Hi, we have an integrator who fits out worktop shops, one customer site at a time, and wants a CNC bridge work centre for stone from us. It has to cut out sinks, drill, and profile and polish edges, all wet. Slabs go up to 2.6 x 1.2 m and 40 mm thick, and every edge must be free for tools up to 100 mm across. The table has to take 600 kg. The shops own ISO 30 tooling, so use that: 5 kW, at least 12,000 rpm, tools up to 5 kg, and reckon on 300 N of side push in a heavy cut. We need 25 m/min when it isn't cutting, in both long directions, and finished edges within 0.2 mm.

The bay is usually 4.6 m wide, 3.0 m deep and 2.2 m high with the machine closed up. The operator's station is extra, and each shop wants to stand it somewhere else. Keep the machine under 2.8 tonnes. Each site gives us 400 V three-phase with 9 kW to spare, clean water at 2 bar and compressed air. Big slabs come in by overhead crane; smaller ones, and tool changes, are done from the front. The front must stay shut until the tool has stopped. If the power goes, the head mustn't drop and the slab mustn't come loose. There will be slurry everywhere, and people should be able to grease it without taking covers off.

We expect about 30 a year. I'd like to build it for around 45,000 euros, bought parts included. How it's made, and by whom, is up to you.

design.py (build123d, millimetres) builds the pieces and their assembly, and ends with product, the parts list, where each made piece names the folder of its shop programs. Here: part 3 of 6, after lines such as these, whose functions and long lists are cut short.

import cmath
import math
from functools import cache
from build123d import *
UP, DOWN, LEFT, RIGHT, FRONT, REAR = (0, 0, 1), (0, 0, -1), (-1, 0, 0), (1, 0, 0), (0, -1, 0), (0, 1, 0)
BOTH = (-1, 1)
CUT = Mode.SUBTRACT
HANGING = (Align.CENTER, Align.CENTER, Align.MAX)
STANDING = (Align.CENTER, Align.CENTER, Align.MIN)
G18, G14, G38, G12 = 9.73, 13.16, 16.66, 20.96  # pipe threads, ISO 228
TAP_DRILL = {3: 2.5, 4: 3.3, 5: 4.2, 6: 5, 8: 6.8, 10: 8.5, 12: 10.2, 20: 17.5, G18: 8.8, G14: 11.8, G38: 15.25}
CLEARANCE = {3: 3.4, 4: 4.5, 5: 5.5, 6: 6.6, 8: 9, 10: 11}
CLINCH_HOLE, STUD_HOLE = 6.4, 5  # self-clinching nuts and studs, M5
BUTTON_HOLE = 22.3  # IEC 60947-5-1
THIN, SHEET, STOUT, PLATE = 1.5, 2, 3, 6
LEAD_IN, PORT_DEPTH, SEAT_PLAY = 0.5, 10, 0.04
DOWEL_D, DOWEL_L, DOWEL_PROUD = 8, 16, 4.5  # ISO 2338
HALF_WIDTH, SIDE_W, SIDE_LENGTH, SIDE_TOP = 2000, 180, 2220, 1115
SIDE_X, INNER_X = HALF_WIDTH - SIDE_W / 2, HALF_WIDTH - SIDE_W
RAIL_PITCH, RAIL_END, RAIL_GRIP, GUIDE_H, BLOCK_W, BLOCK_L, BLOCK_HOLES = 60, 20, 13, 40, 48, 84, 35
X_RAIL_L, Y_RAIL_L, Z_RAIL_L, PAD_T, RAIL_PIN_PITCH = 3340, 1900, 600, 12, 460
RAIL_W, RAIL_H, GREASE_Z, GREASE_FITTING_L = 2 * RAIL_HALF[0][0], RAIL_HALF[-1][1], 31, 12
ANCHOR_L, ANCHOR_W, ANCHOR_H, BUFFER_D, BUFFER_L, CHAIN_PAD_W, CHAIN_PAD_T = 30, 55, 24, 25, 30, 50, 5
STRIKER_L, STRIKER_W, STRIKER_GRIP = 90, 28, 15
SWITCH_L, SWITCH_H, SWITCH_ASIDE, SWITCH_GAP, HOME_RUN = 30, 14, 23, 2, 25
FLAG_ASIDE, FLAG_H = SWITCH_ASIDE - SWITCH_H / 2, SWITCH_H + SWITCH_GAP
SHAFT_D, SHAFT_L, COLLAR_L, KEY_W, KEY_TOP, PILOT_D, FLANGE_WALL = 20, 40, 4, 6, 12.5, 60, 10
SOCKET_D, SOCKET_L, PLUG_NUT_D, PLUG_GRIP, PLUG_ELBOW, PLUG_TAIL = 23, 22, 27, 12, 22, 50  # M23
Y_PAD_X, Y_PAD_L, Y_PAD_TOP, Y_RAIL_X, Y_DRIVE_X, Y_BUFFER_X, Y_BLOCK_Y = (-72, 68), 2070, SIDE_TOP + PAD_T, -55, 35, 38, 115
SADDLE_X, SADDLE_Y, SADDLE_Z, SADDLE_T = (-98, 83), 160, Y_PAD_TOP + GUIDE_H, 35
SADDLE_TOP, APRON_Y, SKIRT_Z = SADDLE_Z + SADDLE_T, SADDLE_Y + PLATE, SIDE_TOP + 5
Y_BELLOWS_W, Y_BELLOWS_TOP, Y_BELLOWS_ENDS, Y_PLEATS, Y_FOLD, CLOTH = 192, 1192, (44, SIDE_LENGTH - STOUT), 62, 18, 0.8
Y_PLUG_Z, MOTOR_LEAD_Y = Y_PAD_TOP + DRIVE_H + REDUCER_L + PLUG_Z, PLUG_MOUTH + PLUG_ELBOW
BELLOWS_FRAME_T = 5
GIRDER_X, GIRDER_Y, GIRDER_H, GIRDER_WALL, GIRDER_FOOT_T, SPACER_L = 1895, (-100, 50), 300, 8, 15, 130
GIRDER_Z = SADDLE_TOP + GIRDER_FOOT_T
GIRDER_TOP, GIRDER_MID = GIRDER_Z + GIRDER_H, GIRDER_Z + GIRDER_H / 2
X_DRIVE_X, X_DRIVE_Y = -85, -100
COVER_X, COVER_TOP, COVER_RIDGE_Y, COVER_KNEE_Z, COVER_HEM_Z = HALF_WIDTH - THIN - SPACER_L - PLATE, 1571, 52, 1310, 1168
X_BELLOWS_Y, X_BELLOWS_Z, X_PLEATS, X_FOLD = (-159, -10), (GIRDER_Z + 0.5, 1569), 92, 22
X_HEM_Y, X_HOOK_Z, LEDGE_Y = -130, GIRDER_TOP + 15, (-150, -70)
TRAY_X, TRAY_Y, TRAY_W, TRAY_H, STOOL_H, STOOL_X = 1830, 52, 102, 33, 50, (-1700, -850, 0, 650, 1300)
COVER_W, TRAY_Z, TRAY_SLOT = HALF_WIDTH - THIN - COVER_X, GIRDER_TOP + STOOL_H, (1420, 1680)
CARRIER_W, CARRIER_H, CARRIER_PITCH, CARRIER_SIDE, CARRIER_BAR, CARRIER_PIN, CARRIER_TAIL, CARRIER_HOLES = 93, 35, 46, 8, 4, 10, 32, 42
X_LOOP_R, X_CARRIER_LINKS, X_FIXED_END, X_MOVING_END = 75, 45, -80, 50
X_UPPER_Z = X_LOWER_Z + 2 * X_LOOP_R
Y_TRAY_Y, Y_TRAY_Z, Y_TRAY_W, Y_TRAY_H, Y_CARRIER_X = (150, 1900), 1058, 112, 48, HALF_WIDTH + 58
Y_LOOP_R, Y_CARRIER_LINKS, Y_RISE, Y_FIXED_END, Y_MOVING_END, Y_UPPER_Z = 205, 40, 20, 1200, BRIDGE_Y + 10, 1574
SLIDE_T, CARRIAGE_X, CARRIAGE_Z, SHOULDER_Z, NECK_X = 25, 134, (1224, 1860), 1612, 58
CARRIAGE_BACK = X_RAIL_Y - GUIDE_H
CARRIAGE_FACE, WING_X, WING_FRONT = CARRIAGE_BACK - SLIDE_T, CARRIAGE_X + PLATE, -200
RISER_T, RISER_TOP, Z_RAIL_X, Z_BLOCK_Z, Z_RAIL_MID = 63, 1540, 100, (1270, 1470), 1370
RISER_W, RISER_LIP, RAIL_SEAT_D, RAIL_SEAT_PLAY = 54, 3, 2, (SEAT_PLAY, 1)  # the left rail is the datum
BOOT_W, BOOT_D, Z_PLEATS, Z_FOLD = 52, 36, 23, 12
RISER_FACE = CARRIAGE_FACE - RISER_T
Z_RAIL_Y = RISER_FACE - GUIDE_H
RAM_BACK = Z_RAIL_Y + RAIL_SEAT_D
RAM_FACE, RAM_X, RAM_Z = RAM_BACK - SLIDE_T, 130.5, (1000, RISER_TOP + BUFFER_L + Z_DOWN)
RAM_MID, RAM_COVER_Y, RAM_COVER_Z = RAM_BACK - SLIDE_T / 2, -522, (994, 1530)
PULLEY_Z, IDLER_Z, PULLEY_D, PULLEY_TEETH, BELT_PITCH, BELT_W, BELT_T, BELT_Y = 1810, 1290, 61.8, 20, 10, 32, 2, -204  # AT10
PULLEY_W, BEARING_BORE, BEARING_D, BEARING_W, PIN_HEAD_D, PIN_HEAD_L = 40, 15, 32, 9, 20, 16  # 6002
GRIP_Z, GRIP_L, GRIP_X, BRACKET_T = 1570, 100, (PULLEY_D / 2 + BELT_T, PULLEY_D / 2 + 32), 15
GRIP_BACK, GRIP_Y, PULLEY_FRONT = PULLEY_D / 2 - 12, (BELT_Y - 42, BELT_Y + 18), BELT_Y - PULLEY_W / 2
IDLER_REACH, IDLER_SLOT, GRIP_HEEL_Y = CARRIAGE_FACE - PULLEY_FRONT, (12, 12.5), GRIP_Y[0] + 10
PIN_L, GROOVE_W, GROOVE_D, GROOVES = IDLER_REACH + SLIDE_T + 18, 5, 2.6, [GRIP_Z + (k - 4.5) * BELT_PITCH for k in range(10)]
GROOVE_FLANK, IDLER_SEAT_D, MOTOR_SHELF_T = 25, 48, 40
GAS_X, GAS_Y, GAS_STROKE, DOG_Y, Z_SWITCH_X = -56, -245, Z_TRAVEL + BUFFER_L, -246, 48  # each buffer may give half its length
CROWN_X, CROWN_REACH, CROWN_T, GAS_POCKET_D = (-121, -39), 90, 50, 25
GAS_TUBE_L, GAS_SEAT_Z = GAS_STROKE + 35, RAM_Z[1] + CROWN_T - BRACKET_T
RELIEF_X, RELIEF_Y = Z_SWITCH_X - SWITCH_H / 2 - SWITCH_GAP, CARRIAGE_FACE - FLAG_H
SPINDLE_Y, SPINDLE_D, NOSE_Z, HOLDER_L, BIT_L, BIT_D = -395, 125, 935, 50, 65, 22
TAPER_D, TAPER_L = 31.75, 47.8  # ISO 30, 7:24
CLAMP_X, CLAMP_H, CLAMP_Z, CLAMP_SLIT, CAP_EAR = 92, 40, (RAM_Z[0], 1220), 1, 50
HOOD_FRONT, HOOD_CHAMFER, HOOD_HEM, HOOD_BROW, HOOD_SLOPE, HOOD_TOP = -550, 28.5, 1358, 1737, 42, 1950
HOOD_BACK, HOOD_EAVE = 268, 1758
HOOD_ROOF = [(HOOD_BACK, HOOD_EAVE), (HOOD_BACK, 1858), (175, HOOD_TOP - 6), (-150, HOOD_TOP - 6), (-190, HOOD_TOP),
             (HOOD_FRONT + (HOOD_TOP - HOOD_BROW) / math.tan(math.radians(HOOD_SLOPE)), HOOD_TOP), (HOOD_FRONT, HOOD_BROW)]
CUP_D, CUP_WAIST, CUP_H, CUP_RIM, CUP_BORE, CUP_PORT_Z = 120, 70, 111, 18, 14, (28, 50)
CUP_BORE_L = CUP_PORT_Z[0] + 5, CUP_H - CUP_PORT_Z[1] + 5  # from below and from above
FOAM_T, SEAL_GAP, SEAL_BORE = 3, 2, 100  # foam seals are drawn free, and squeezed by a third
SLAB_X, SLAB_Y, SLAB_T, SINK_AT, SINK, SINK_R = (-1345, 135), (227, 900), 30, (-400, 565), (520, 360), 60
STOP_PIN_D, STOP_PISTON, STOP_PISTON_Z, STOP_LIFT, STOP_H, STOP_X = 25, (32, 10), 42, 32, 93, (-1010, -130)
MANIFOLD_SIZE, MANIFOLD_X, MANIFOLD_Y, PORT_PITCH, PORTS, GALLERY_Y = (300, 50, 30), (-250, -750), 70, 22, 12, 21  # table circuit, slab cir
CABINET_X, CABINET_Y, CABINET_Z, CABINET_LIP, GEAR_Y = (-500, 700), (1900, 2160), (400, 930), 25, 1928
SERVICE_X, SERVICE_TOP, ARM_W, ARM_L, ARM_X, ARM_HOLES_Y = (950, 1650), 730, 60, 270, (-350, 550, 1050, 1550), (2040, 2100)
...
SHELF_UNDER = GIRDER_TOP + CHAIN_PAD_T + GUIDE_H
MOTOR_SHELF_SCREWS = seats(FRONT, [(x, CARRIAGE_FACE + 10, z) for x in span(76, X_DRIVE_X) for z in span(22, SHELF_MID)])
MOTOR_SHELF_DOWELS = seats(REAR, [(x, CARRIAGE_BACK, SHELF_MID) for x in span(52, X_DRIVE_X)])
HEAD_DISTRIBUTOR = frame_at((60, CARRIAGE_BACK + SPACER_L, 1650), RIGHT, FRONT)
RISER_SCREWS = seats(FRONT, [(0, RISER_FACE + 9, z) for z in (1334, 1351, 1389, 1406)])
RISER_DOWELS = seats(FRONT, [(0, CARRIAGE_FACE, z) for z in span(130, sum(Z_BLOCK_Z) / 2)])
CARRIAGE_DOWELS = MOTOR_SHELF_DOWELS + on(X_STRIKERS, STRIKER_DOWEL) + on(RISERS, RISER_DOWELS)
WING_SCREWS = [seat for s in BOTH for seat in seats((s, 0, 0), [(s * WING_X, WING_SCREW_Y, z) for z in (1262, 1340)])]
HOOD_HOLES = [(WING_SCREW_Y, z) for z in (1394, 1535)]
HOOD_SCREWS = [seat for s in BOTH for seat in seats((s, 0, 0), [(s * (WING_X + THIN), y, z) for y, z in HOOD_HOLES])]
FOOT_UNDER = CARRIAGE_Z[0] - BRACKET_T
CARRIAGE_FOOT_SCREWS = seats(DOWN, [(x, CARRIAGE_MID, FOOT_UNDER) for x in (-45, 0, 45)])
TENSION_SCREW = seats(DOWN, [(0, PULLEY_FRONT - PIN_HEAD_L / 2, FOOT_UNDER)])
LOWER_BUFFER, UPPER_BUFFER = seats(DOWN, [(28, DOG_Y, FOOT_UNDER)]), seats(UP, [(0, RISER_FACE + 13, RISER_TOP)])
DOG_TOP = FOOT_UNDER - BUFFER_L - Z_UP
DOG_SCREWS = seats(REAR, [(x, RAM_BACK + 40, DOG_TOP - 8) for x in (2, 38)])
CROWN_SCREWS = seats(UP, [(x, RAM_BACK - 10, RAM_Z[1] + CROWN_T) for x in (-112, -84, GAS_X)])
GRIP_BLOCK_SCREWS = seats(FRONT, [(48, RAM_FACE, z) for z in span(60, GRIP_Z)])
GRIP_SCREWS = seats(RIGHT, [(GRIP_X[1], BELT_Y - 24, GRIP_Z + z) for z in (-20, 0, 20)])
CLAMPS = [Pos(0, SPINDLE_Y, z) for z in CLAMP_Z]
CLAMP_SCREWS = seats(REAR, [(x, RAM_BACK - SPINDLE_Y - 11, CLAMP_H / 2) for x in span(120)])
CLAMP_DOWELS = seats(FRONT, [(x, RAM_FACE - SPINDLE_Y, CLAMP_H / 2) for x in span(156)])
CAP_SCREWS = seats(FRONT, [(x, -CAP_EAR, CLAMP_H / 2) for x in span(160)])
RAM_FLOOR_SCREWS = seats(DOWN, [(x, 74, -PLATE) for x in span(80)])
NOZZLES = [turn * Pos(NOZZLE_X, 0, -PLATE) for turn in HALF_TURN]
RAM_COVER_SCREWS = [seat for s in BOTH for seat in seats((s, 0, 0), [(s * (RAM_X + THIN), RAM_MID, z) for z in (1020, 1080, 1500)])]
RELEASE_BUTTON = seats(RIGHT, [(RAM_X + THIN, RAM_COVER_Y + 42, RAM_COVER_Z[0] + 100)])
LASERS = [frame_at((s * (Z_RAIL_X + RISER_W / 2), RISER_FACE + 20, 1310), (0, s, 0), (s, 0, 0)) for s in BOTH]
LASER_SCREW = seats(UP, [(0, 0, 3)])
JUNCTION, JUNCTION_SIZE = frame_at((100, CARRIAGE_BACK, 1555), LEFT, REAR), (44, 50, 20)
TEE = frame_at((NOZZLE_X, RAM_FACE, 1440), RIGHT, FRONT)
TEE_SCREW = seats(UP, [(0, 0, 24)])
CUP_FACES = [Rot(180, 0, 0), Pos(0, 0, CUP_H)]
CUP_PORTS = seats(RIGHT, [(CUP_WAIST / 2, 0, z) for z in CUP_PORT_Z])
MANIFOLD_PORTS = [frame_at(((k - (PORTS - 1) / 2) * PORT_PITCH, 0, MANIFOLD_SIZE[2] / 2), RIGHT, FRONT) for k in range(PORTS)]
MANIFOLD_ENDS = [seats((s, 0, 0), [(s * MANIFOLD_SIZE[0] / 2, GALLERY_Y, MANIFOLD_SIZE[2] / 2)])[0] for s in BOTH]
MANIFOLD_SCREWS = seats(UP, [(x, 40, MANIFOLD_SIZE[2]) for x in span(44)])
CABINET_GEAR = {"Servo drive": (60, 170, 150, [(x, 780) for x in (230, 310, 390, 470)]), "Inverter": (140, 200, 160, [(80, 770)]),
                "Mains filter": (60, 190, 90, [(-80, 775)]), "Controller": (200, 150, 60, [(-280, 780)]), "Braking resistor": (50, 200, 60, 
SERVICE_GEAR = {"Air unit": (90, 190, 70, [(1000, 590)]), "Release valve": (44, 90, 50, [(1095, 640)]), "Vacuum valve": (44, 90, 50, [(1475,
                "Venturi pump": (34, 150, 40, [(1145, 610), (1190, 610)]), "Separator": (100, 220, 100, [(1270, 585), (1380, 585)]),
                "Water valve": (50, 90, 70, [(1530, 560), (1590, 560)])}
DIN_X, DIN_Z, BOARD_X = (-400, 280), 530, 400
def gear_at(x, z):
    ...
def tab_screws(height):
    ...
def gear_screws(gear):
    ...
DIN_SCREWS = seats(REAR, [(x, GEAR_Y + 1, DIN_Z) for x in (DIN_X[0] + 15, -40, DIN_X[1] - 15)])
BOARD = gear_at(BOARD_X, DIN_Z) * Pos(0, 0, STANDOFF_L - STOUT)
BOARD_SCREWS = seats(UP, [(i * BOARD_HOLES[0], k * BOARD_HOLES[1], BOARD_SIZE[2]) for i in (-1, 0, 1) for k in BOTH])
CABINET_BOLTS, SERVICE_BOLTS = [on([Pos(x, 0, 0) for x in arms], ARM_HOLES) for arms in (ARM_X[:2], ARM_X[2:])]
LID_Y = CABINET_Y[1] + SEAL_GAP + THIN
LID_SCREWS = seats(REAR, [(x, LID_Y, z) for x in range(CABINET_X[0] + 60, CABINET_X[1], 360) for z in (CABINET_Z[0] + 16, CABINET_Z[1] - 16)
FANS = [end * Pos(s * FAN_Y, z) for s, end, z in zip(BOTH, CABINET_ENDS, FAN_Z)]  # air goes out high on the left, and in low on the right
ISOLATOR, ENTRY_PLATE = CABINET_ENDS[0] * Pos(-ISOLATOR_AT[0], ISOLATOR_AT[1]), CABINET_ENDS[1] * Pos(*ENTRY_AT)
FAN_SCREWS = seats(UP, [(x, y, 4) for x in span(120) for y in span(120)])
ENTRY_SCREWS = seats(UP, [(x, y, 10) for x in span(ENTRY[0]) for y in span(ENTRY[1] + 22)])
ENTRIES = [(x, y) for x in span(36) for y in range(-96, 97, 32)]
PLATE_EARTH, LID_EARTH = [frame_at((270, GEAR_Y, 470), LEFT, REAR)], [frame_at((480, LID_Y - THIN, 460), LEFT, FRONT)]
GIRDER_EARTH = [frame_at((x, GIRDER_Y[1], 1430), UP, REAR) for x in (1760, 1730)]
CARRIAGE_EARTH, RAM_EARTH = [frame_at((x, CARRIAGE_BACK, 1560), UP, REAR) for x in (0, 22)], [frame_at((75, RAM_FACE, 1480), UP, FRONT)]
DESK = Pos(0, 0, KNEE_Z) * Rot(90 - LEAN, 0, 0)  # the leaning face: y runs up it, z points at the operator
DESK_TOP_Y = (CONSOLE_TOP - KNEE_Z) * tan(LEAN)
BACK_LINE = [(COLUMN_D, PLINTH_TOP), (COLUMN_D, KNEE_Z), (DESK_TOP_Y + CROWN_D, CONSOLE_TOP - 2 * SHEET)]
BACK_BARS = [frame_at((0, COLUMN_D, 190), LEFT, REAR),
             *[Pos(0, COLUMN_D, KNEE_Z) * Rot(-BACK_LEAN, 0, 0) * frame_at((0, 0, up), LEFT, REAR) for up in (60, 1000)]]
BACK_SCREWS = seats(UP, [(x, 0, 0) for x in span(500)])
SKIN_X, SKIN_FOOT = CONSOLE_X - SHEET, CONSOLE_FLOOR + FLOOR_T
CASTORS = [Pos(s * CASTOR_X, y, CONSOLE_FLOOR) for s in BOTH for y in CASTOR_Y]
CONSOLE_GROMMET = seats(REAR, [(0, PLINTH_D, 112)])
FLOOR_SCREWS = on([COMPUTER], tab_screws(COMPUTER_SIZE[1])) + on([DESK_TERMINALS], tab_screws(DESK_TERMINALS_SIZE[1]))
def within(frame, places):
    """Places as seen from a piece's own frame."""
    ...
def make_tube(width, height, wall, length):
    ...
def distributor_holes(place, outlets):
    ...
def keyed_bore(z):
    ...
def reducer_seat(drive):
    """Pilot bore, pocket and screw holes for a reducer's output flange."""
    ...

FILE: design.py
def make_apron():
    """Takes the end of a bellows. The buffer passes through its notch, and its tongue passes over the home switch."""
    left, right = SADDLE_X[0] - SHEET, SADDLE_X[1] + SHEET
    pad, head = (Y_PAD_X[0] - 6, Y_PAD_X[1] + 6), Y_PAD_TOP + 32
    step, flag = Y_BUFFER_X + FLAG_ASIDE, Y_PAD_TOP + FLAG_H
    notch = [(pad[0], SKIRT_Z), (pad[0], head, 4), (step, head, 4), (step, flag, 2), (pad[1], flag, 2), (pad[1], SKIRT_Z)]
    with BuildPart() as apron:
        extrude(outline(at_y(PLATE / 2), [(left, SKIRT_Z), *notch, (right, SKIRT_Z), (right, SADDLE_TOP + 1), (left, SADDLE_TOP + 1)]), PLATE)
        clear(on([Pos(0, APRON_Y - PLATE / 2, 0)], APRON_SCREWS[:2]), 5, PLATE)
    return apron.part


def make_skirt(inner):
    x = SADDLE_X[0] - SHEET if inner else SADDLE_X[1]
    with BuildPart() as skirt:
        box((x, x + SHEET), span(2 * SADDLE_Y - 1), (SKIRT_Z, SADDLE_TOP))
        clear(SKIRT_SCREWS, 5, SHEET)
        if inner:
            distributor_holes(Y_DISTRIBUTOR, 2)
    return skirt.part


def make_bellows_end(rear):
    with BuildPart() as end:
        extrude(folded(at_x(-Y_BELLOWS_W / 2), [(-38, 0), (0, 0), (0, Y_BELLOWS_TOP + 3 - SIDE_TOP)], STOUT), Y_BELLOWS_W)
        clear(within(SIDES[0] * BELLOWS_ENDS[rear], on([BELLOWS_FRAMES[rear]], BELLOWS_SCREWS)), 4, STOUT)
        if rear:
            drill(SWITCH_LEAD, GROMMET_HOLE, STOUT)
    return end.part


def make_bellows_frame():  # takes the last fold, and unscrews with it for service
    side, top = Y_BELLOWS_W / 2, Y_BELLOWS_TOP
    with BuildPart() as frame:
        extrude(outline(at_y(BELLOWS_FRAME_T), symmetric([(side, top, 2), (side, SKIRT_Z), (side - Y_FOLD, SKIRT_Z), (side - Y_FOLD, top - Y_FOLD, 4)])), BELLOWS_FRAME_T)
        drill(BELLOWS_SCREWS, 4, BELLOWS_FRAME_T, STOUT)
    return frame.part


def make_y_tray():
    x, top = (HALF_WIDTH, HALF_WIDTH + Y_TRAY_W), Y_TRAY_Z + Y_TRAY_H
    with BuildPart() as tray:
        extrude(folded(at_y(Y_TRAY_Y[1]), [(x[0], top), (x[0], Y_TRAY_Z), (x[1], Y_TRAY_Z), (x[1], Y_TRAY_Z + Y_TRAY_H / 2)], SHEET), Y_TRAY_Y[1] - Y_TRAY_Y[0])
        clear(Y_TRAY_SCREWS, 6, SHEET)
        clear(Y_FIXED_SCREWS, 5, 4)
    return tray.part


def make_y_chain_arm():
    top = Y_UPPER_Z - CARRIER_H / 2
    with BuildPart() as arm:
        extrude(folded(at_y(35), [(HALF_WIDTH + 106, top), (HALF_WIDTH, top), (HALF_WIDTH, top - 80)], PLATE), 52)
        clear(Y_MOVING_SCREWS, 5, 8)
    return arm.part


# ======== Bridge ========
def make_girder():
    with BuildPart() as girder:
        extrude(hollow(at_x(-GIRDER_X), GIRDER_Y[1] - GIRDER_Y[0], GIRDER_H, GIRDER_WALL, (sum(GIRDER_Y) / 2, GIRDER_MID)), 2 * GIRDER_X)
        drill(on(X_CHAIN_GUIDES, GUIDE_SCREWS), 5, 35)
        drill(X_ANCHOR_PINS + X_STOP_PINS, DOWEL_D, CHAIN_PAD_T + GIRDER_WALL)
        drill(on(X_ANCHORS + X_STOPS, ANCHOR_SCREWS), 8, 30)
        drill(on([X_SWITCH], SWITCH_SCREWS), 4, 30)
        drill(GIRDER_EARTH, 5, GIRDER_WALL)
    return girder.part


def make_bellows_ledge():  # shuts the room behind the X bellows from below
    with BuildPart() as ledge:
        box(span(2 * (SIDE_X + SADDLE_X[0] - SHEET)), LEDGE_Y, (GIRDER_Z - STOUT, GIRDER_Z))
    return ledge.part


def make_girder_foot():
    """Faced and drilled on the welded girder. Its dowel holes are reamed together with the saddle's, once the bridge is square."""
    with BuildPart() as foot:
        box((SADDLE_X[0], GIRDER_X - SIDE_X + 5), span(2 * SADDLE_Y), (SADDLE_TOP, GIRDER_Z))
        clear(GIRDER_BOLTS, 10, GIRDER_FOOT_T)
        drill(GIRDER_DOWELS, DOWEL_D, GIRDER_FOOT_T)
    return foot.part


def make_bulkhead():
    y, top, (front, rear) = APRON_Y - SHEET, COVER_TOP - SHEET, (GIRDER_Y[0] - 0.3, GIRDER_Y[1] + 0.3)
    saddle = [(front, GIRDER_Z), (front, GIRDER_TOP + 0.2, 2 * GIRDER_WALL), (rear, GIRDER_TOP + 0.2, 2 * GIRDER_WALL), (rear, GIRDER_Z)]
    with BuildPart() as bulkhead:
        extrude(outline(at_x(-PLATE / 2), [(-y, GIRDER_Z), *saddle, (y, GIRDER_Z), (y, COVER_KNEE_Z - 1), (COVER_RIDGE_Y - SHEET, top), (-y, top, 3)]), PLATE)
        rod(GROMMET_HOLE, (-PLATE / 2, MOTOR_LEAD_Y, Y_PLUG_Z), RIGHT, PLATE, CUT)
        box(span(PLATE), (MOTOR_LEAD_Y, y), span(11, Y_PLUG_Z), CUT)  # the lead is laid in from the side, with its plug on
        rod(6, (-PLATE / 2, *COVER_HOLES[-1]), RIGHT, PLATE, CUT)
    return bulkhead.part


def make_cover_stud():
    with BuildPart() as stud:
        rod(16, (0, 0, -THIN), DOWN, SPACER_L)
        tap(HERE, 6, THIN, 13)
    return stud.part


def make_cover_wrap():
    with BuildPart() as wrap:
        extrude(folded(at_x(-COVER_W / 2), [(COVER_RIDGE_Y - THIN, COVER_TOP), *COVER_LINE[3:]], THIN), COVER_W)
    return wrap.part


def make_cover_back():
    with BuildPart() as back:
        extrude(folded(at_x(-COVER_W / 2), COVER_LINE[:3], THIN), COVER_W)
    return back.part


def make_cover_end():
    with BuildPart() as end:
        extrude(outline(at_x(-THIN / 2), [(APRON_Y, COVER_HEM_Z, 3), *[(*p, 2 * THIN) for p in COVER_LINE[1:-1]], (-APRON_Y, COVER_HEM_Z, 3)]), THIN)
        clear(seats(RIGHT, [(THIN / 2, y, z) for y, z in COVER_HOLES]), 6, THIN)
    return end.part


def make_tray_stool():
    return make_tube(2 * STOOL_H, STOOL_H, 3, 60)


def make_x_tray(s):
    y, top = span(TRAY_W, TRAY_Y), TRAY_Z + TRAY_H
    with BuildPart() as tray:
        extrude(folded(at_x(0), [(y[0], top), (y[0], TRAY_Z), (y[1], TRAY_Z), (y[1], top)], SHEET), s * TRAY_X)
        extrude(rounded(at_z(TRAY_Z), TRAY_SLOT[1] - TRAY_SLOT[0], 76, 6, (sum(TRAY_SLOT) / 2, TRAY_Y)), SHEET, mode=CUT)  # cable way
        clear(X_FIXED_SCREWS, 5, 4)
    return tray.part


# ======== Carriage ========
def make_carriage():
    half = [(CARRIAGE_X, CARRIAGE_Z[0]), (CARRIAGE_X, SHOULDER_Z), (NECK_X, SHOULDER_Z, 20), (NECK_X, CARRIAGE_Z[1], 20)]
    with BuildPart() as carriage:
        extrude(outline(at_y(CARRIAGE_BACK), symmetric(half)), SLIDE_T)
        reducer_seat(Z_DRIVE)
        with BuildSketch(at_y(CARRIAGE_BACK)), Locations((0, IDLER_Z)):
            SlotCenterToCenter(*IDLER_SLOT, rotation=90)
        extrude(amount=SLIDE_T, mode=CUT)
        clear(X_BLOCK_SCREWS, 6, SLIDE_T, 10)
        clear(MOTOR_SHELF_SCREWS, 8, SLIDE_T, 10)
        clear(on(X_STRIKERS, STRIKER_SCREWS), 8, STRIKER_GRIP, SLIDE_T - STRIKER_GRIP)
        dowel_holes(CARRIAGE_DOWELS)
        drill(on(RISERS, RISER_SCREWS), 8, RISER_T + SLIDE_T)
        drill(X_ARM_SCREWS + GUARD_SPACERS, 6, PLATE + SLIDE_T)
        tap(CARRIAGE_EARTH, 5, 0, 10)
        tap(on([Z_SWITCH], SWITCH_SCREWS), 4, 10, 12)
        tap(on([JUNCTION], tab_screws(JUNCTION_SIZE[1])), 5, 3, 11)
        tap(WING_SCREWS, 6, PLATE, 13)
        tap(HOOD_SCREWS, 6, THIN + PLATE, 13)
        tap(CARRIAGE_FOOT_SCREWS, 8, BRACKET_T, 18)
    return carriage.part


def make_motor_shelf():
    x, rear = span(2 * (CARRIAGE_X + X_DRIVE_X) - 1, X_DRIVE_X), X_DRIVE_Y + 50
    with BuildPart() as shelf:
        extrude(outline(at_z(SHELF_UNDER), [(x[0], CARRIAGE_BACK), (x[1], CARRIAGE_BACK), (x[1], rear, 15), (x[0], rear, 15)]), MOTOR_SHELF_T)
        reducer_seat(X_DRIVE)
        tap(MOTOR_SHELF_SCREWS, 8, 15, 17)
        dowel_holes(behind(MOTOR_SHELF_DOWELS))
    return shelf.part


def make_riser():
    with BuildPart() as riser:
        box(span(RISER_W), (RISER_FACE - RISER_LIP, CARRIAGE_FACE), (CARRIAGE_Z[0], RISER_TOP))
        box(span(BLOCK_W + SEAT_PLAY), (RISER_FACE - RISER_LIP, RISER_FACE), (CARRIAGE_Z[0], RISER_TOP), CUT)  # holds both blocks in line
        dowel_holes(behind(RISER_DOWELS))
        clear(Z_BLOCK_SCREWS, 6, RISER_T, 12)
        clear(RISER_SCREWS, 8, RISER_T, 10)
        tap(UPPER_BUFFER, 8, 0, 14)
        tap([within(place, [laser])[0] for place, laser in zip(RISERS, LASERS)], 5, 0, 11)
    return riser.part


def make_wing():
    """Takes the end of a bellows and the side of the hood; its tab passes over the home switch."""
    (front, rear), (low, high) = X_BELLOWS_Y, X_BELLOWS_Z
    edge, hook, flag, tab = front + X_FOLD + 1, rear - X_FOLD - 1, GIRDER_Y[0] - FLAG_H, span(SWITCH_H, GIRDER_MID + SWITCH_ASIDE)
    hem, leg = (low + 1, low + X_FOLD + 1), (high - X_FOLD + 1, high + 2)
    with BuildPart() as wing:
        extrude(outline(at_x(-PLATE / 2), [(WING_FRONT, hem[0], 3), (X_HEM_Y, hem[0]), (X_HEM_Y, hem[1]), (edge, hem[1], 4), (edge, tab[0], 2), (flag, tab[0]), (flag, tab[1]), (edge, tab[1], 4),
                                           (edge, leg[0], 4), (hook, leg[0], 2), (hook, X_HOOK_Z), (rear, X_HOOK_Z), (rear, leg[1]), (edge, SHOULDER_Z), (WING_FRONT, SHOULDER_Z, 3)]), PLATE)
        clear(on([Pos(WING_X - PLATE / 2, 0, 0)], WING_SCREWS[:2] + HOOD_SCREWS[:2]), 6, 10)
    return wing.part


def make_carriage_foot():
    """Its ears lie round the Z rails, and take the tops of their boots."""
    (root, tip), ear = span(RISER_W, Z_RAIL_X), RISER_FACE + 4
    with BuildPart() as foot:
        extrude(outline(at_z(FOOT_UNDER), symmetric([(tip, RAM_BACK + 1), (tip, ear, 5), (root, ear, 10), (root, CARRIAGE_BACK)])), BRACKET_T)
        for s in BOTH:
            extrude(rounded(at_z(FOOT_UNDER), RAIL_W + 3, 2 * RAIL_H + 3, 3, (s * Z_RAIL_X, Z_RAIL_Y)), BRACKET_T, mode=CUT)
        clear(CARRIAGE_FOOT_SCREWS, 8, BRACKET_T)
        clear(TENSION_SCREW, 6, BRACKET_T)
        drill(LOWER_BUFFER + seats(DOWN, [(GAS_X, GAS_Y, FOOT_UNDER)]), 8, BRACKET_T)
    return foot.part


def make_x_chain_arm():
    top = X_UPPER_Z - CARRIER_H / 2
    with BuildPart() as arm:
        extrude(folded(at_x(X_MOVING_END - 28), [(TRAY_Y + TRAY_W / 2, top), (CARRIAGE_BACK, top), (CARRIAGE_BACK, top - 68)], PLATE), 44)
        clear(X_ARM_SCREWS, 6, PLATE)
        clear(X_MOVING_SCREWS, 5, 8)
    return arm.part


def make_head_guard():
    """Shuts the back of the head between the wings, where the X sprocket runs."""
    low, high = GIRDER_TOP + 5, X_UPPER_Z - CARRIER_H / 2 - PLATE - 2
    with BuildPart() as guard:
        extrude(rounded(at_y(CARRIAGE_BACK + SPACER_L + SHEET), 2 * CARRIAGE_X - 2, high - low, 5, (0, (low + high) / 2)), SHEET)
        clear(GUARD_SCREWS, 6, SHEET)
        distributor_holes(HEAD_DISTRIBUTOR, 8)
    return guard.part


def toothed_rim(z):
    stepped(z, [(68, 2), (PULLEY_D, PULLEY_W - 4), (68, 2)])
    with Locations((0, 0, z + PULLEY_W / 2)), PolarLocations(PULLEY_D / 2, PULLEY_TEETH, 9):
        Box(5.2, 6, PULLEY_W - 4, mode=CUT)


def make_drive_pulley():
    front = PULLEY_FRONT - Z_DRIVE.position.Y
    with BuildPart() as pulley:
        toothed_rim(front)
        rod(36, (0, 0, front), UP, -front - COLLAR_L)
        keyed_bore((front, 0))
    return pulley.part


def make_idler_pulley():
    seat = BEARING_D - 0.02, BEARING_W  # N7
    with BuildPart() as pulley:
        toothed_rim(0)
        stepped(0, [seat, (BEARING_D - 4, PULLEY_W - 2 * BEARING_W), seat], CUT)
    return pulley.part


def make_belt():  # drawn without its teeth
    with BuildPart() as belt:
        with BuildSketch(at_y(BELT_W / 2)):
            SlotCenterToCenter(PULLEY_Z - IDLER_Z, PULLEY_D + 2 * BELT_T, rotation=90)
            SlotCenterToCenter(PULLEY_Z - IDLER_Z, PULLEY_D, rotation=90, mode=CUT)
        extrude(amount=BELT_W)
    return belt.part


def make_idler_pin():
    head, seat, shoulder = PIN_HEAD_D / 2, BEARING_BORE / 2, IDLER_REACH - 1
    with BuildPart() as pin:
        revolve(outline(Plane.XZ, [(0, -PIN_HEAD_L), (head, -PIN_HEAD_L), (head, 0), (seat, 0), (seat, shoulder - LEAD_IN), (seat - LEAD_IN, shoulder),
                                   (6, shoulder), (6, PIN_L - 1.2), (4.8, PIN_L), (0, PIN_L)]), Axis.Z)
        rod(6, (0, -head, -PIN_HEAD_L / 2), REAR, PIN_HEAD_D, CUT)
    return pin.part

def make_ring(bore, outside, width):
    with BuildPart() as ring:
        Cylinder(outside / 2, width, align=STANDING)
        Cylinder(bore / 2, width, align=STANDING, mode=CUT)
    return ring.part


def make_bearing_spacer():
    return make_ring(BEARING_BORE + 0.2, 20, PULLEY_W - 2 * BEARING_W)


def make_idler_spacer():
    """Its flange bridges the carriage's slot, and bears the belt's moment; its nose meets the inner ring only."""
    length = IDLER_REACH - PULLEY_W
    with BuildPart() as spacer:
        stepped(0, [(PIN_HEAD_D, 1), (IDLER_SEAT_D, length - 1)])
        rod(BEARING_BORE + 0.2, (0, 0, 0), UP, length, CUT)
    return spacer.part


def make_shaft_washer():
    return make_ring(CLEARANCE[6], 28, 4)


def make_gas_tube():
    with BuildPart() as tube:
        stepped(-12, [(8, 12), (22, GAS_TUBE_L)])
        rod(10.06, (0, 0, 10), UP, GAS_TUBE_L, CUT)
    return tube.part


def make_gas_rod():
    with BuildPart() as piston:
        stepped(-GAS_TUBE_L, [(10, GAS_TUBE_L), (8, BRACKET_T + 10)])
    return piston.part


def make_laser():
    with BuildPart() as laser:
        extrude(rounded(Plane.XY, 34, 70, 4, (0, -25)), 8)
        rod(20, (0, -12, 12), FRONT, 62)
        rod(10, (0, -72, 12), FRONT, 2, CUT)
        clear(LASER_SCREW, 5, 3, 5)
    return laser.part


# ======== Hood ========
def make_hood_side():
    front, notch = HOOD_FRONT + HOOD_CHAMFER - 0.5, (X_BELLOWS_Y[0] - 1, X_BELLOWS_Z[1] + 3)
    rear = CARRIAGE_BACK + SPACER_L + SHEET
    with BuildPart() as side:
        extrude(outline(at_x(-THIN / 2), [(front, HOOD_HEM), (notch[0], HOOD_HEM), notch, (rear, notch[1]), (rear, HOOD_EAVE, 3), *HOOD_ROOF[:-1],
                                          (front, HOOD_BROW + (front - HOOD_FRONT) * tan(HOOD_SLOPE))]), THIN)
        clear(seats(RIGHT, [(THIN / 2, y, z) for y, z in HOOD_HOLES]), 6, THIN)
    return side.part


def make_hood_roof():
    slope = Plane(Pos(0, HOOD_FRONT, HOOD_BROW) * Rot(HOOD_SLOPE, 0, 0))
    with BuildPart() as roof:
        extrude(folded(at_x(-WING_X), HOOD_ROOF, THIN), 2 * WING_X)
        for s in BOTH:
            corner = [(s * (WING_X - HOOD_CHAMFER), 0), (s * WING_X, 0), (s * WING_X, HOOD_CHAMFER / polar(1, HOOD_SLOPE)[0])]
            extrude(outline(slope, corner), 2 * THIN, both=True, mode=CUT)
    return roof.part


def make_hood_front():
    flat, top, facet = WING_X - HOOD_CHAMFER, HOOD_BROW - polar(THIN, HOOD_SLOPE)[0], HOOD_CHAMFER * math.sqrt(2)
    line = [(-WING_X, HOOD_FRONT + HOOD_CHAMFER), (-flat, HOOD_FRONT), (flat, HOOD_FRONT), (WING_X, HOOD_FRONT + HOOD_CHAMFER)]
    with BuildPart() as front:
        extrude(folded(at_z(HOOD_HEM), line, THIN), top - HOOD_HEM)
        for s in BOTH:  # the corner facets rise to the roof
            plane = Plane(Pos(s * flat, HOOD_FRONT, top) * Rot(0, 0, s * 45) * Rot(90, 0, 0))
            extrude(outline(plane, [(s * THIN, 0), (s * facet, 0), (s * facet, (facet - THIN) * tan(HOOD_SLOPE) / math.sqrt(2))]), -THIN)
    return front.part


# ======== Ram and spindle ========
def make_ram():
    shoulder = Z_RAIL_MID + Z_RAIL_L / 2 + 10
    with BuildPart() as ram:
        extrude(outline(at_y(RAM_BACK), [(-RAM_X, RAM_Z[0]), (RAM_X, RAM_Z[0]), (RAM_X, shoulder, 10), (-30, shoulder, 15), (-30, RAM_Z[1], 10), (-RAM_X, RAM_Z[1])]), SLIDE_T)
        for s, play in zip(BOTH, RAIL_SEAT_PLAY):
            box(span(RAIL_W + play, s * Z_RAIL_X), (Z_RAIL_Y, RAM_BACK), RAM_Z, CUT)
        clear(Z_RAIL_SCREWS, 6, SLIDE_T, 10)
        dowel_holes(on(CLAMPS, CLAMP_DOWELS))
        drill(DOG_SCREWS, 6, 70)
        clear(on(CLAMPS, CLAMP_SCREWS), 10, SLIDE_T, 11)
        clear(GRIP_BLOCK_SCREWS, 8, SLIDE_T)
        tap([TEE, *RAM_EARTH], 5, 0, 13)
        tap(CROWN_SCREWS, 8, CROWN_T, 18)
        tap(RAM_COVER_SCREWS, 5, THIN, 12)
    return ram.part


def make_crown():  # rests on the gas spring and meets the upper buffer
    with BuildPart() as crown:
        box(CROWN_X, (RAM_FACE, RAM_FACE + CROWN_REACH), (RAM_Z[1], RAM_Z[1] + CROWN_T))
        rod(GAS_POCKET_D, (GAS_X, GAS_Y, GAS_SEAT_Z), DOWN, CROWN_T, CUT)  # takes the spring's tube at the foot of the stroke
        clear(CROWN_SCREWS + seats(DOWN, [(GAS_X, GAS_Y, GAS_SEAT_Z)]), 8, CROWN_T)
    return crown.part


def make_stop_dog():
    with BuildPart() as dog:
        box((-8, 48), (RAM_BACK, RAM_BACK + 40), (DOG_TOP - 32, DOG_TOP))
        clear(DOG_SCREWS, 6, 40)
    return dog.part


def make_belt_block():
    relief = [(GRIP_X[1], RELIEF_Y), (RELIEF_X, RELIEF_Y), (RELIEF_X, GRIP_Y[1])]  # passes over the home switch
    heel = [(GRIP_X[0], GRIP_HEEL_Y), (PULLEY_D / 2, GRIP_HEEL_Y), (PULLEY_D / 2, RAM_BACK)]
    with BuildPart() as block:
        extrude(outline(at_z(GRIP_Z - GRIP_L / 2), [(GRIP_X[1], RAM_BACK), *relief, (GRIP_X[0], GRIP_Y[1]), *heel]), GRIP_L)
        clear(GRIP_SCREWS, 6, 40)
        tap(GRIP_BLOCK_SCREWS, 8, SLIDE_T, 18)
    return block.part


def make_belt_plate():  # grooved for AT10 teeth
    with BuildPart() as plate:
        box((GRIP_BACK, PULLEY_D / 2), GRIP_Y, span(GRIP_L, GRIP_Z))
        with BuildSketch(at_y(GRIP_Y[1])), Locations(*[((PULLEY_D - GROOVE_D) / 2, z) for z in GROOVES]):
            Trapezoid(GROOVE_W + 2 * GROOVE_D * tan(GROOVE_FLANK), GROOVE_D, 90 - GROOVE_FLANK, rotation=90)
        extrude(amount=GRIP_Y[1] - GRIP_Y[0], mode=CUT)
        drill(GRIP_SCREWS, 6, 50)
    return plate.part


def make_spindle_cradle():
    with BuildPart() as cradle:
        box(span(2 * CLAMP_X), (CLAMP_SLIT, RAM_FACE - SPINDLE_Y), (0, CLAMP_H))
        rod(SPINDLE_D, (0, 0, 0), UP, CLAMP_H, CUT)
        tap(CLAMP_SCREWS, 10, SLIDE_T - 11, 24)
        dowel_holes(behind(CLAMP_DOWELS))
        tap(CAP_SCREWS, 10, CAP_EAR + CLAMP_SLIT, 22)
        tap(RAM_FLOOR_SCREWS, 6, PLATE, 16)
    return cradle.part


def make_spindle_cap():
    with BuildPart() as cap:
        extrude(outline(Plane.XY, symmetric([(CLAMP_X, -CLAMP_SLIT), (CLAMP_X, -CAP_EAR), (64, -CAP_EAR, 12), (36, -80, 20)])), CLAMP_H)
        rod(SPINDLE_D, (0, 0, 0), UP, CLAMP_H, CUT)
        clear(CAP_SCREWS, 10, CAP_EAR)
    return cap.part


def make_ram_floor():
    front, rear = RAM_COVER_Y + SHEET - SPINDLE_Y, Z_RAIL_Y + BOOT_D + 2 - SPINDLE_Y
    with BuildPart() as floor:
        extrude(rounded(at_z(-PLATE), 2 * RAM_X - 1, rear - front, 3, (0, (front + rear) / 2)), PLATE)
        drill(HERE, SPINDLE_D + 2, PLATE)
        drill(NOZZLES, G14, PLATE, -PLATE)
        clear(RAM_FLOOR_SCREWS, 6, PLATE)
    return floor.part


def make_ram_cover():
    x = RAM_X + THIN
    with BuildPart() as cover:
        extrude(folded(at_z(RAM_COVER_Z[0]), [(-x, RAM_BACK), (-x, RAM_COVER_Y), (x, RAM_COVER_Y)], THIN), RAM_COVER_Z[1] - RAM_COVER_Z[0])
        clear(RAM_COVER_SCREWS, 5, THIN)
    return cover.part


def make_ram_cover_side():  # welded on, as the brake can't close so deep a channel
    with BuildPart() as side:
        box((RAM_X, RAM_X + THIN), (RAM_COVER_Y + THIN, RAM_BACK), RAM_COVER_Z)
        drill(RELEASE_BUTTON, BUTTON_HOLE, THIN)
        clear(RAM_COVER_SCREWS, 5, THIN)
    return side.part


SPINDLE_PORTS = {"power": (SOCKET_D, (50, 0, 425)), "signal": (14, (36, -36, 420)), "release": (12, (0, -27, 500)), "seal air": (10, (36, 36, 415)),
                 "jacket in": (12, (-36, -36, 415)), "jacket out": (12, (-51, 0, 415))}  # diameter, mouth
SPINDLE_SOCKET = Pos(SPINDLE_PORTS["power"][1])


def make_spindle_housing():
    with BuildPart() as housing:
        stepped(8, [(90, 32), (SPINDLE_D, 355), (68, 85), (36, 50)])  # nose, stator, release cylinder, rotary union
        for d, mouth in SPINDLE_PORTS.values():
            rod(d, mouth, DOWN, 35)
        stepped(8, [(55.06, 81.95), (72, 210.1), (45.06, 40), (6, 200)], CUT)
    return housing.part


def taper(mode):
    Cone(TAPER_D / 2, (TAPER_D - TAPER_L * 7 / 24) / 2, TAPER_L, align=STANDING, mode=mode)


def make_spindle_shaft():
    with BuildPart() as shaft:
        stepped(0, [(55, 90), (70, 210), (45, 40)])
        taper(CUT)
        stepped(TAPER_L, [(13, 25), (6, 280)], CUT)
    return shaft.part


def make_tool_holder():
    with BuildPart() as holder:
        stepped(-HOLDER_L, [(36, 31), (50, 5), (44, 6), (50, 5), (TAPER_D, 3)])
        taper(Mode.ADD)
        stepped(TAPER_L, [(13, 5), (9, 14), (13, 5)])  # pull stud
        stepped(-HOLDER_L, [(G12, 18), (5, 110)], CUT)
    return holder.part


def make_finger_bit():
    with BuildPart() as bit:
        stepped(-BIT_L, [(BIT_D, BIT_L), (G12, 14)])
        extrude(hexagon(at_z(-12), 24), 12)
        with Locations((0, 0, 20 - BIT_L)), PolarLocations(BIT_D / 2, 6):
            Box(6, 2.5, 40, mode=CUT)  # gaps between the diamond segments
        rod(5, (0, 0, -BIT_L), UP, BIT_L + 14, CUT)
    return bit.part


def make_nozzle():
    bend = 110
    beads = [Pos(-bend, 0, -28) * Rot(0, 6.5 * k, 0) * Pos(bend, 0, 0) for k in range(8)]
    with BuildPart() as nozzle:
        stepped(0, [(G14, 8), (10, 17)])
        extrude(hexagon(at_z(-30), 19), 30)
        box(span(6), (-22, 0), (-26, -6))  # tap
        for bead in beads:
            with Locations(bead):
                Cone(5.5, 8.5, 15, align=HANGING)
        with Locations(beads[-1] * Pos(0, 0, -13)):
            Cone(3, 7, 24, align=HANGING)
    return nozzle.part


def make_hose_tee():
    with BuildPart() as tee:
        Box(24, 24, 24, align=STANDING)
        rod(12, (0, -28, 14), REAR, 56)
        rod(12, (0, 0, 14), LEFT, 28)
        clear(TEE_SCREW, 5, 24)
    return tee.part


# ======== Work holding ========
def cup_ports():
    drill(CUP_PORTS, G18, PORT_DEPTH)
    drill(CUP_PORTS, TAP_DRILL[G18], CUP_WAIST / 2)


def make_suction_cup():
    """Two rooms: the lower hose draws the cup onto the table, the upper one the slab onto the cup."""
    with BuildPart() as cup:
        stepped(0, [(CUP_D, CUP_RIM), (CUP_WAIST, CUP_H - 2 * CUP_RIM), (CUP_D, CUP_RIM)])
        for face, depth in zip(CUP_FACES, CUP_BORE_L):
            blind([face], CUP_BORE, depth)
        cup_ports()
    return cup.part


def make_cup_seal():
    return make_ring(SEAL_BORE, CUP_D - 2, FOAM_T)


def make_cup_pad():
    """Bears the load, grips, and limits the seal's squeeze; its slot lets the vacuum out to the seal."""
    with BuildPart() as pad:
        with BuildSketch():
            Circle(SEAL_BORE / 2 - 2)
            Circle(CUP_BORE / 2 + 1, mode=CUT)
            Rectangle(SEAL_BORE, 6, align=(Align.MIN, Align.CENTER), mode=CUT)
        extrude(amount=SEAL_GAP)
    return pad.part


def make_fitting(thread, bore, length):
    with BuildPart() as fitting:
        stepped(-8, [(thread, 8), (thread + 2, length)])
        extrude(hexagon(Plane.XY, round(thread + 4)), 6)
        if bore:
            rod(bore, (0, 0, -8), UP, length + 8, CUT)
    return fitting.part


def make_vacuum_tap():
    with BuildPart() as valve:
        stepped(-8, [(G18, 8), (13, 40)])
        extrude(hexagon(Plane.XY, 15), 26)
        box(span(5), (0, 18), (8, 24))
        rod(6, (0, 0, -8), UP, 48, CUT)
    return valve.part


def make_manifold():
    with BuildPart() as manifold:
        Box(*MANIFOLD_SIZE, align=(Align.CENTER, Align.MIN, Align.MIN))
        drill(MANIFOLD_ENDS[:1], TAP_DRILL[G38], MANIFOLD_SIZE[0])
        drill(MANIFOLD_ENDS, G38, PORT_DEPTH)
        drill(MANIFOLD_PORTS, TAP_DRILL[G18], GALLERY_Y)
        drill(MANIFOLD_PORTS, G18, PORT_DEPTH)
        clear(MANIFOLD_SCREWS, 6, MANIFOLD_SIZE[2])
    return manifold.part


def make_slab_stop():
    """The table circuit holds it down. A spring lifts its pin for loading; the slab circuit draws the pin down, under the tool's path."""
    with BuildPart() as stop:  # its seal, spring and inner air way are left out
        stepped(-SEAL_GAP, [(CUP_D, CUP_RIM + SEAL_GAP), (CUP_WAIST, STOP_H - CUP_RIM)])
        stepped(-SEAL_GAP, [(SEAL_BORE, SEAL_GAP), (CUP_BORE, CUP_BORE_L[0])], CUT)
        stepped(STOP_PISTON_Z, [(STOP_PISTON[0] + 0.06, STOP_PISTON[1] + STOP_LIFT), (STOP_PIN_D + 0.06, 20)], CUT)
        cup_ports()
    return stop.part


def make_stop_pin():
    with BuildPart() as pin:
        stepped(STOP_PISTON_Z, [STOP_PISTON, (STOP_PIN_D, STOP_H + 3 - STOP_PISTON_Z - STOP_PISTON[1])])
        chamfer(pin.edges().sort_by(Axis.Z)[-1], 1)
    return pin.part


def make_slab():
    with BuildPart() as slab:
        box(SLAB_X, SLAB_Y, (0, SLAB_T))
        extrude(rounded(Plane.XY, *SINK, SINK_R, SINK_AT), SLAB_T, mode=CUT)
    return slab.part


# ======== Cabinet and service panel ========
CABINET_L, CABINET_H = CABINET_X[1] - CABINET_X[0], CABINET_Z[1] - CABINET_Z[0]
LID = Pos(sum(CABINET_X) / 2, LID_Y, sum(CABINET_Z) / 2) * Rot(0, 0, 180)


def make_cabinet_shell():
    (front, rear), (low, high) = CABINET_Y, CABINET_Z
    with BuildPart() as shell:
        extrude(folded(at_x(CABINET_X[0]), [(rear, high - CABINET_LIP), (rear, high), (front, high), (front, low), (rear, low), (rear, low + CABINET_LIP)], STOUT), CABINET_L)
        clear(CABINET_BOLTS, 6, STOUT)
        drill(LID_SCREWS, CLINCH_HOLE, 10)
    return shell.part


def make_cabinet_end(right):
    x = CABINET_X[right]
    with BuildPart() as end:
        extrude(rounded(at_x(x if right else x - STOUT), CABINET_Y[1] - CABINET_Y[0], CABINET_H, 2 * STOUT, (sum(CABINET_Y) / 2, sum(CABINET_Z) / 2)), STOUT)
        drill([FANS[right]], FAN_HOLE, STOUT)
        drill(on([FANS[right]], FAN_SCREWS), CLINCH_HOLE, 10)
        if right:
            extrude(rounded(at_x(x), *ENTRY, 5, ENTRY_AT), STOUT, mode=CUT)
            drill(on([ENTRY_PLATE], ENTRY_SCREWS), CLINCH_HOLE, 15)
        else:
            drill([ISOLATOR], BUTTON_HOLE, STOUT)
    return end.part


def make_gear_plate():
    back, low, high = CABINET_Y[0] + STOUT, CABINET_Z[0] + 40, CABINET_Z[1] - 30
    with BuildPart() as plate:
        extrude(folded(at_x(CABINET_X[0] + 60), [(back, low), (GEAR_Y, low), (GEAR_Y, high), (back, high)], STOUT), CABINET_L - 160)
        drill(gear_screws(CABINET_GEAR) + DIN_SCREWS, CLINCH_HOLE, 8)
        drill(PLATE_EARTH, STUD_HOLE, STOUT)
        drill(on([BOARD], BOARD_SCREWS), STANDOFF_D, 16)
    return plate.part


def make_cabinet_lid():
    with BuildPart() as lid:
        pan(CABINET_L + 14, CABINET_H + 8, 16, THIN)
        clear(within(LID, LID_SCREWS), 5, THIN)
        drill(within(LID, LID_EARTH), STUD_HOLE, THIN)
    return lid.part


def make_lid_gasket():
    with BuildPart() as gasket:
        extrude(rounded(at_y(THIN + FOAM_T), CABINET_L + 2 * STOUT, CABINET_H, 3), FOAM_T)
        extrude(rounded(at_y(THIN + FOAM_T), CABINET_L - CABINET_LIP, CABINET_H - 2 * CABINET_LIP, 10), FOAM_T, mode=CUT)
        drill(within(LID, LID_SCREWS), 9.4, 5)  # the foam grips the spacers that limit its squeeze
    return gasket.part


def make_service_panel():
    with BuildPart() as panel:
        extrude(folded(at_x(SERVICE_X[0]), [(GEAR_Y - STOUT, SERVICE_TOP), (GEAR_Y - STOUT, CABINET_Z[0]), (ARM_HOLES_Y[1] + 25, CABINET_Z[0])], STOUT), SERVICE_X[1] - SERVICE_X[0])
        clear(SERVICE_BOLTS, 6, STOUT)
        drill(gear_screws(SERVICE_GEAR), CLINCH_HOLE, 8)
    return panel.part


def mounting_tabs(width, height):
    extrude(rounded(Plane.XY, min(width, 40), height + 34, 4), 3)
    clear(tab_screws(height), 5, 3)


def make_cased_unit(width, height, depth):
    """A drive, filter or computer: ribbed case, with a plug strip at each end of its face."""
    with BuildPart() as unit:
        mounting_tabs(width, height)
        extrude(rounded(Plane.XY, width, height, 3), depth - 8)
        with GridLocations(0, height - 30, 1, 2):
            Box(width - 12, 16, depth, align=STANDING)
        with Locations((0, 0, depth - 8)), GridLocations(0, 9, 1, max(height // 9 - 8, 1)):
            Box(width - 20, 3, 3, mode=CUT)
    return unit.part


def make_fluid_unit(width, height, depth, ports):
    """A valve, pump or filter: ported head above a round bowl or coil."""
    with BuildPart() as unit:
        mounting_tabs(width, height)
        box(span(width), (height / 2 - 40, height / 2), (0, depth))
        rod(min(width, depth) - 10, (0, -height / 2, depth / 2), REAR, height - 40)
        with Locations((0, height / 2 - 20, depth)), GridLocations(width / ports, 0, ports, 1):
            Cylinder(7, 14, align=STANDING)
    return unit.part


def make_din_rail():
    with BuildPart() as rail:
        extrude(outline(at_x(0), symmetric([(13.5, 0), (13.5, 6.5), (17.5, 6.5), (17.5, 7.5), (12.5, 7.5), (12.5, 1)])), DIN_X[1] - DIN_X[0])
        clear(within(gear_at(DIN_X[1], DIN_Z), DIN_SCREWS), 5, 1)
    return rail.part


def make_rail_unit(width, height, depth):
    with BuildPart() as unit:
        extrude(outline(at_x(-width / 2), symmetric([(height / 2, 4), (height / 2, depth - 18), (22, depth - 18), (22, depth)])), width)
        extrude(outline(at_x(-width / 2), symmetric([(18, 4), (17, 6.4), (17.55, 6.4), (17.55, 7.5)])), width, mode=CUT)  # spring catches
    return unit.part


def make_interface_board():
    with BuildPart() as board:
        Box(*BOARD_SIZE, align=STANDING)
        drill(BOARD_SCREWS, BOARD_HOLE_D, BOARD_SIZE[2])
    return board.part


def make_filter_grille(fan):
    with BuildPart() as grille:
        extrude(rounded(Plane.XY, 140, 140, 6), 12)
        rod(FAN_HOLE - 1, (0, 0, 0), DOWN, 45 if fan else 10)
        rod(FAN_HOLE - 7, (0, 0, 8), DOWN, 60, CUT)
        with Locations((0, 0, 10)), GridLocations(0, 10, 1, 8):
            Box(76, 6, 4, mode=CUT)
        if fan:
            rod(40, (0, 0, -15), DOWN, 30)
            with Locations((0, 0, -42)), PolarLocations(0, 2, angular_range=180):
                Box(FAN_HOLE - 4, 5, 4)
        clear(FAN_SCREWS, 5, 4, 8)
    return grille.part


def make_entry_plate():
    with BuildPart() as plate:
        extrude(rounded(Plane.XY, ENTRY[0] + 20, ENTRY[1] + 40, 6), 10)
        drill(seats(UP, [(x, y, 10) for x, y in ENTRIES]), 14, 10)
        clear(ENTRY_SCREWS, 5, 10)
    return plate.part


def make_earth_lug():
    with BuildPart() as lug:
        Cylinder(5, 1, align=STANDING)
        box((0, 12), span(4), (0, 1))
        rod(6, (10, 0, 3.2), RIGHT, 12)
        rod(5.3, (0, 0, 0), UP, 1, CUT)
    return lug.part


def make_grommet(wall):
    with BuildPart() as grommet:
        stepped(-wall - 2, [(GROMMET_HOLE + 3, 2), (GROMMET_HOLE, wall), (GROMMET_HOLE + 6, 2)])
        rod(14, (0, 0, 2), DOWN, wall + 4, CUT)
    return grommet.part


# ======== Console ========
def desk_y(z):
    return (z - KNEE_Z) * tan(LEAN)


def make_console_side():
    shelf = [(desk_y(SHELF_Z), SHELF_Z), (SHELF_Y, SHELF_Z, 4), (SHELF_Y, SHELF_Z - SHELF_NOSE), (desk_y(SHELF_ROOT_Z), SHELF_ROOT_Z)]
    with BuildPart() as side:
        extrude(outline(at_x(-SHEET / 2), [(0, SKIN_FOOT), (PLINTH_D, SKIN_FOOT), (PLINTH_D, PLINTH_TOP, 4), *BACK_LINE[:2],
                                           (BACK_LINE[2][0] + 1, CONSOLE_TOP), (DESK_TOP_Y, CONSOLE_TOP, 4), *shelf, (0, KNEE_Z)]), SHEET)
    return side.part


def make_console_face():
    with BuildPart() as face:
        extrude(folded(at_x(-SKIN_X), [(BACK_LINE[2][0], CONSOLE_TOP), (DESK_TOP_Y, CONSOLE_TOP), (0, KNEE_Z), (0, SKIN_FOOT)], SHEET), 2 * SKIN_X)
        extrude(rounded(Plane(DESK), *SCREEN_CUTOUT, 3, (0, SCREEN_UP)), -SHEET, mode=CUT)
        clear([DESK * Pos(x, SCREEN_UP + y) for x, y in SCREEN_STUDS], 5, SHEET)
        drill([DESK * Pos(x, BUTTONS_UP) for x in (*TWIN_X, SELECTOR_X, CONSOLE_STOP_X)], BUTTON_HOLE, SHEET)
    return face.part


def make_console_shelf():
    with BuildPart() as shelf:
        extrude(folded(at_x(-SKIN_X), [(desk_y(SHELF_Z - SHEET), SHELF_Z), (SHELF_Y, SHELF_Z), (SHELF_Y, SHELF_Z - SHELF_NOSE)], SHEET), 2 * SKIN_X)
    return shelf.part


def make_console_plinth():
    with BuildPart() as plinth:
        extrude(folded(at_x(-SKIN_X), [(PLINTH_D, SKIN_FOOT), (PLINTH_D, PLINTH_TOP), (COLUMN_D - SHEET, PLINTH_TOP)], SHEET), 2 * SKIN_X)
        drill(CONSOLE_GROMMET, GROMMET_HOLE, SHEET)
    return plinth.part


def make_console_floor():  # base plate, tapped for the castors; it reaches out beyond the console, so that leaning doesn't tip it
    width, depth = 2 * (CASTOR_X + CASTOR_EDGE), CASTOR_Y[1] - CASTOR_Y[0] + 2 * CASTOR_EDGE
    with BuildPart() as floor:
        extrude(rounded(at_z(CONSOLE_FLOOR), width, depth, CASTOR_EDGE, (0, sum(CASTOR_Y) / 2)), FLOOR_T)
        drill(CASTORS, 10, FLOOR_T, -FLOOR_T)
        drill(FLOOR_SCREWS, 5, FLOOR_T, 3)
    return floor.part


def make_console_back():
    with BuildPart() as back:
        extrude(folded(at_x(1 - SKIN_X), BACK_LINE, SHEET), 2 * SKIN_X - 2)
        clear(on(BACK_BARS, BACK_SCREWS), 5, SHEET)
        with BuildSketch(Plane(BACK_BARS[0] * Pos(0, 80)), Plane(BACK_BARS[2] * Pos(0, -80))):
            with GridLocations(20, 0, 14, 1):
                SlotOverall(60, 6, rotation=90)
        extrude(amount=-SHEET, mode=CUT)
    return back.part


def make_console_bar():
    with BuildPart() as bar:
        box(span(2 * SKIN_X), span(30), (-SHEET - PLATE, -SHEET))
        drill(BACK_SCREWS, 5, 10)
    return bar.part


def make_screen_case():
    with BuildPart() as case:
        extrude(rounded(Plane.XY, *SCREEN, 6), 6)
        extrude(rounded(Plane.XY, SCREEN_CUTOUT[0] - 1, SCREEN_CUTOUT[1] - 1, 3), -45)
        box(*[span(size + 4) for size in DISPLAY], (4, 6), CUT)
        for stud in SCREEN_STUDS:
            rod(5, (*stud, 0), DOWN, 12)
    return case.part


def make_screen_glass():
    with BuildPart() as glass:
        box(*map(span, DISPLAY), (4, 6))
    return glass.part


def button_body(d, height):
    stepped(-44, [(20, 28), (22, 16), (d, height)])


def make_push_button():
    with BuildPart() as button:
        button_body(30, 8)
        rod(22, (0, 0, 8), UP, 3)
    return button.part


def make_twin_button():
    with BuildPart() as button:
        button_body(26, 2)
        extrude(rounded(Plane.XY, 30, 55, 14), 9)
        with Locations((0, 0, 9)), GridLocations(0, 27, 1, 2):
            Cylinder(10, 3, align=STANDING)
    return button.part


def make_rotary_switch(d):
    with BuildPart() as switch:
        button_body(d, 10)
        extrude(rounded(at_z(10), d / 4, d - 2, 2), 16)
    return switch.part


def make_stop_collar():
    with BuildPart() as collar:
        button_body(60, 3)
        rod(32, (0, 0, 3), UP, 19)
    return collar.part


def make_stop_head():
    with BuildPart() as head:
        stepped(22, [(24, 6), (40, 13)])
        fillet(head.edges().sort_by(Axis.Z)[-1], 7)
    return head.part


def make_keyboard():
    with BuildPart() as keyboard:
        extrude(rounded(Plane.XY, 435, 135, 8), 13)
        with Locations((0, 0, 13)), GridLocations(19, 19, 22, 6):
            Box(16, 16, 5, align=STANDING)
    return keyboard.part


def make_mouse():
    with BuildPart() as mouse:
        extrude(rounded(Plane.XY, 62, 108, 29), 30)
        fillet(mouse.edges().group_by(Axis.Z)[-1], 22)
    return mouse.part
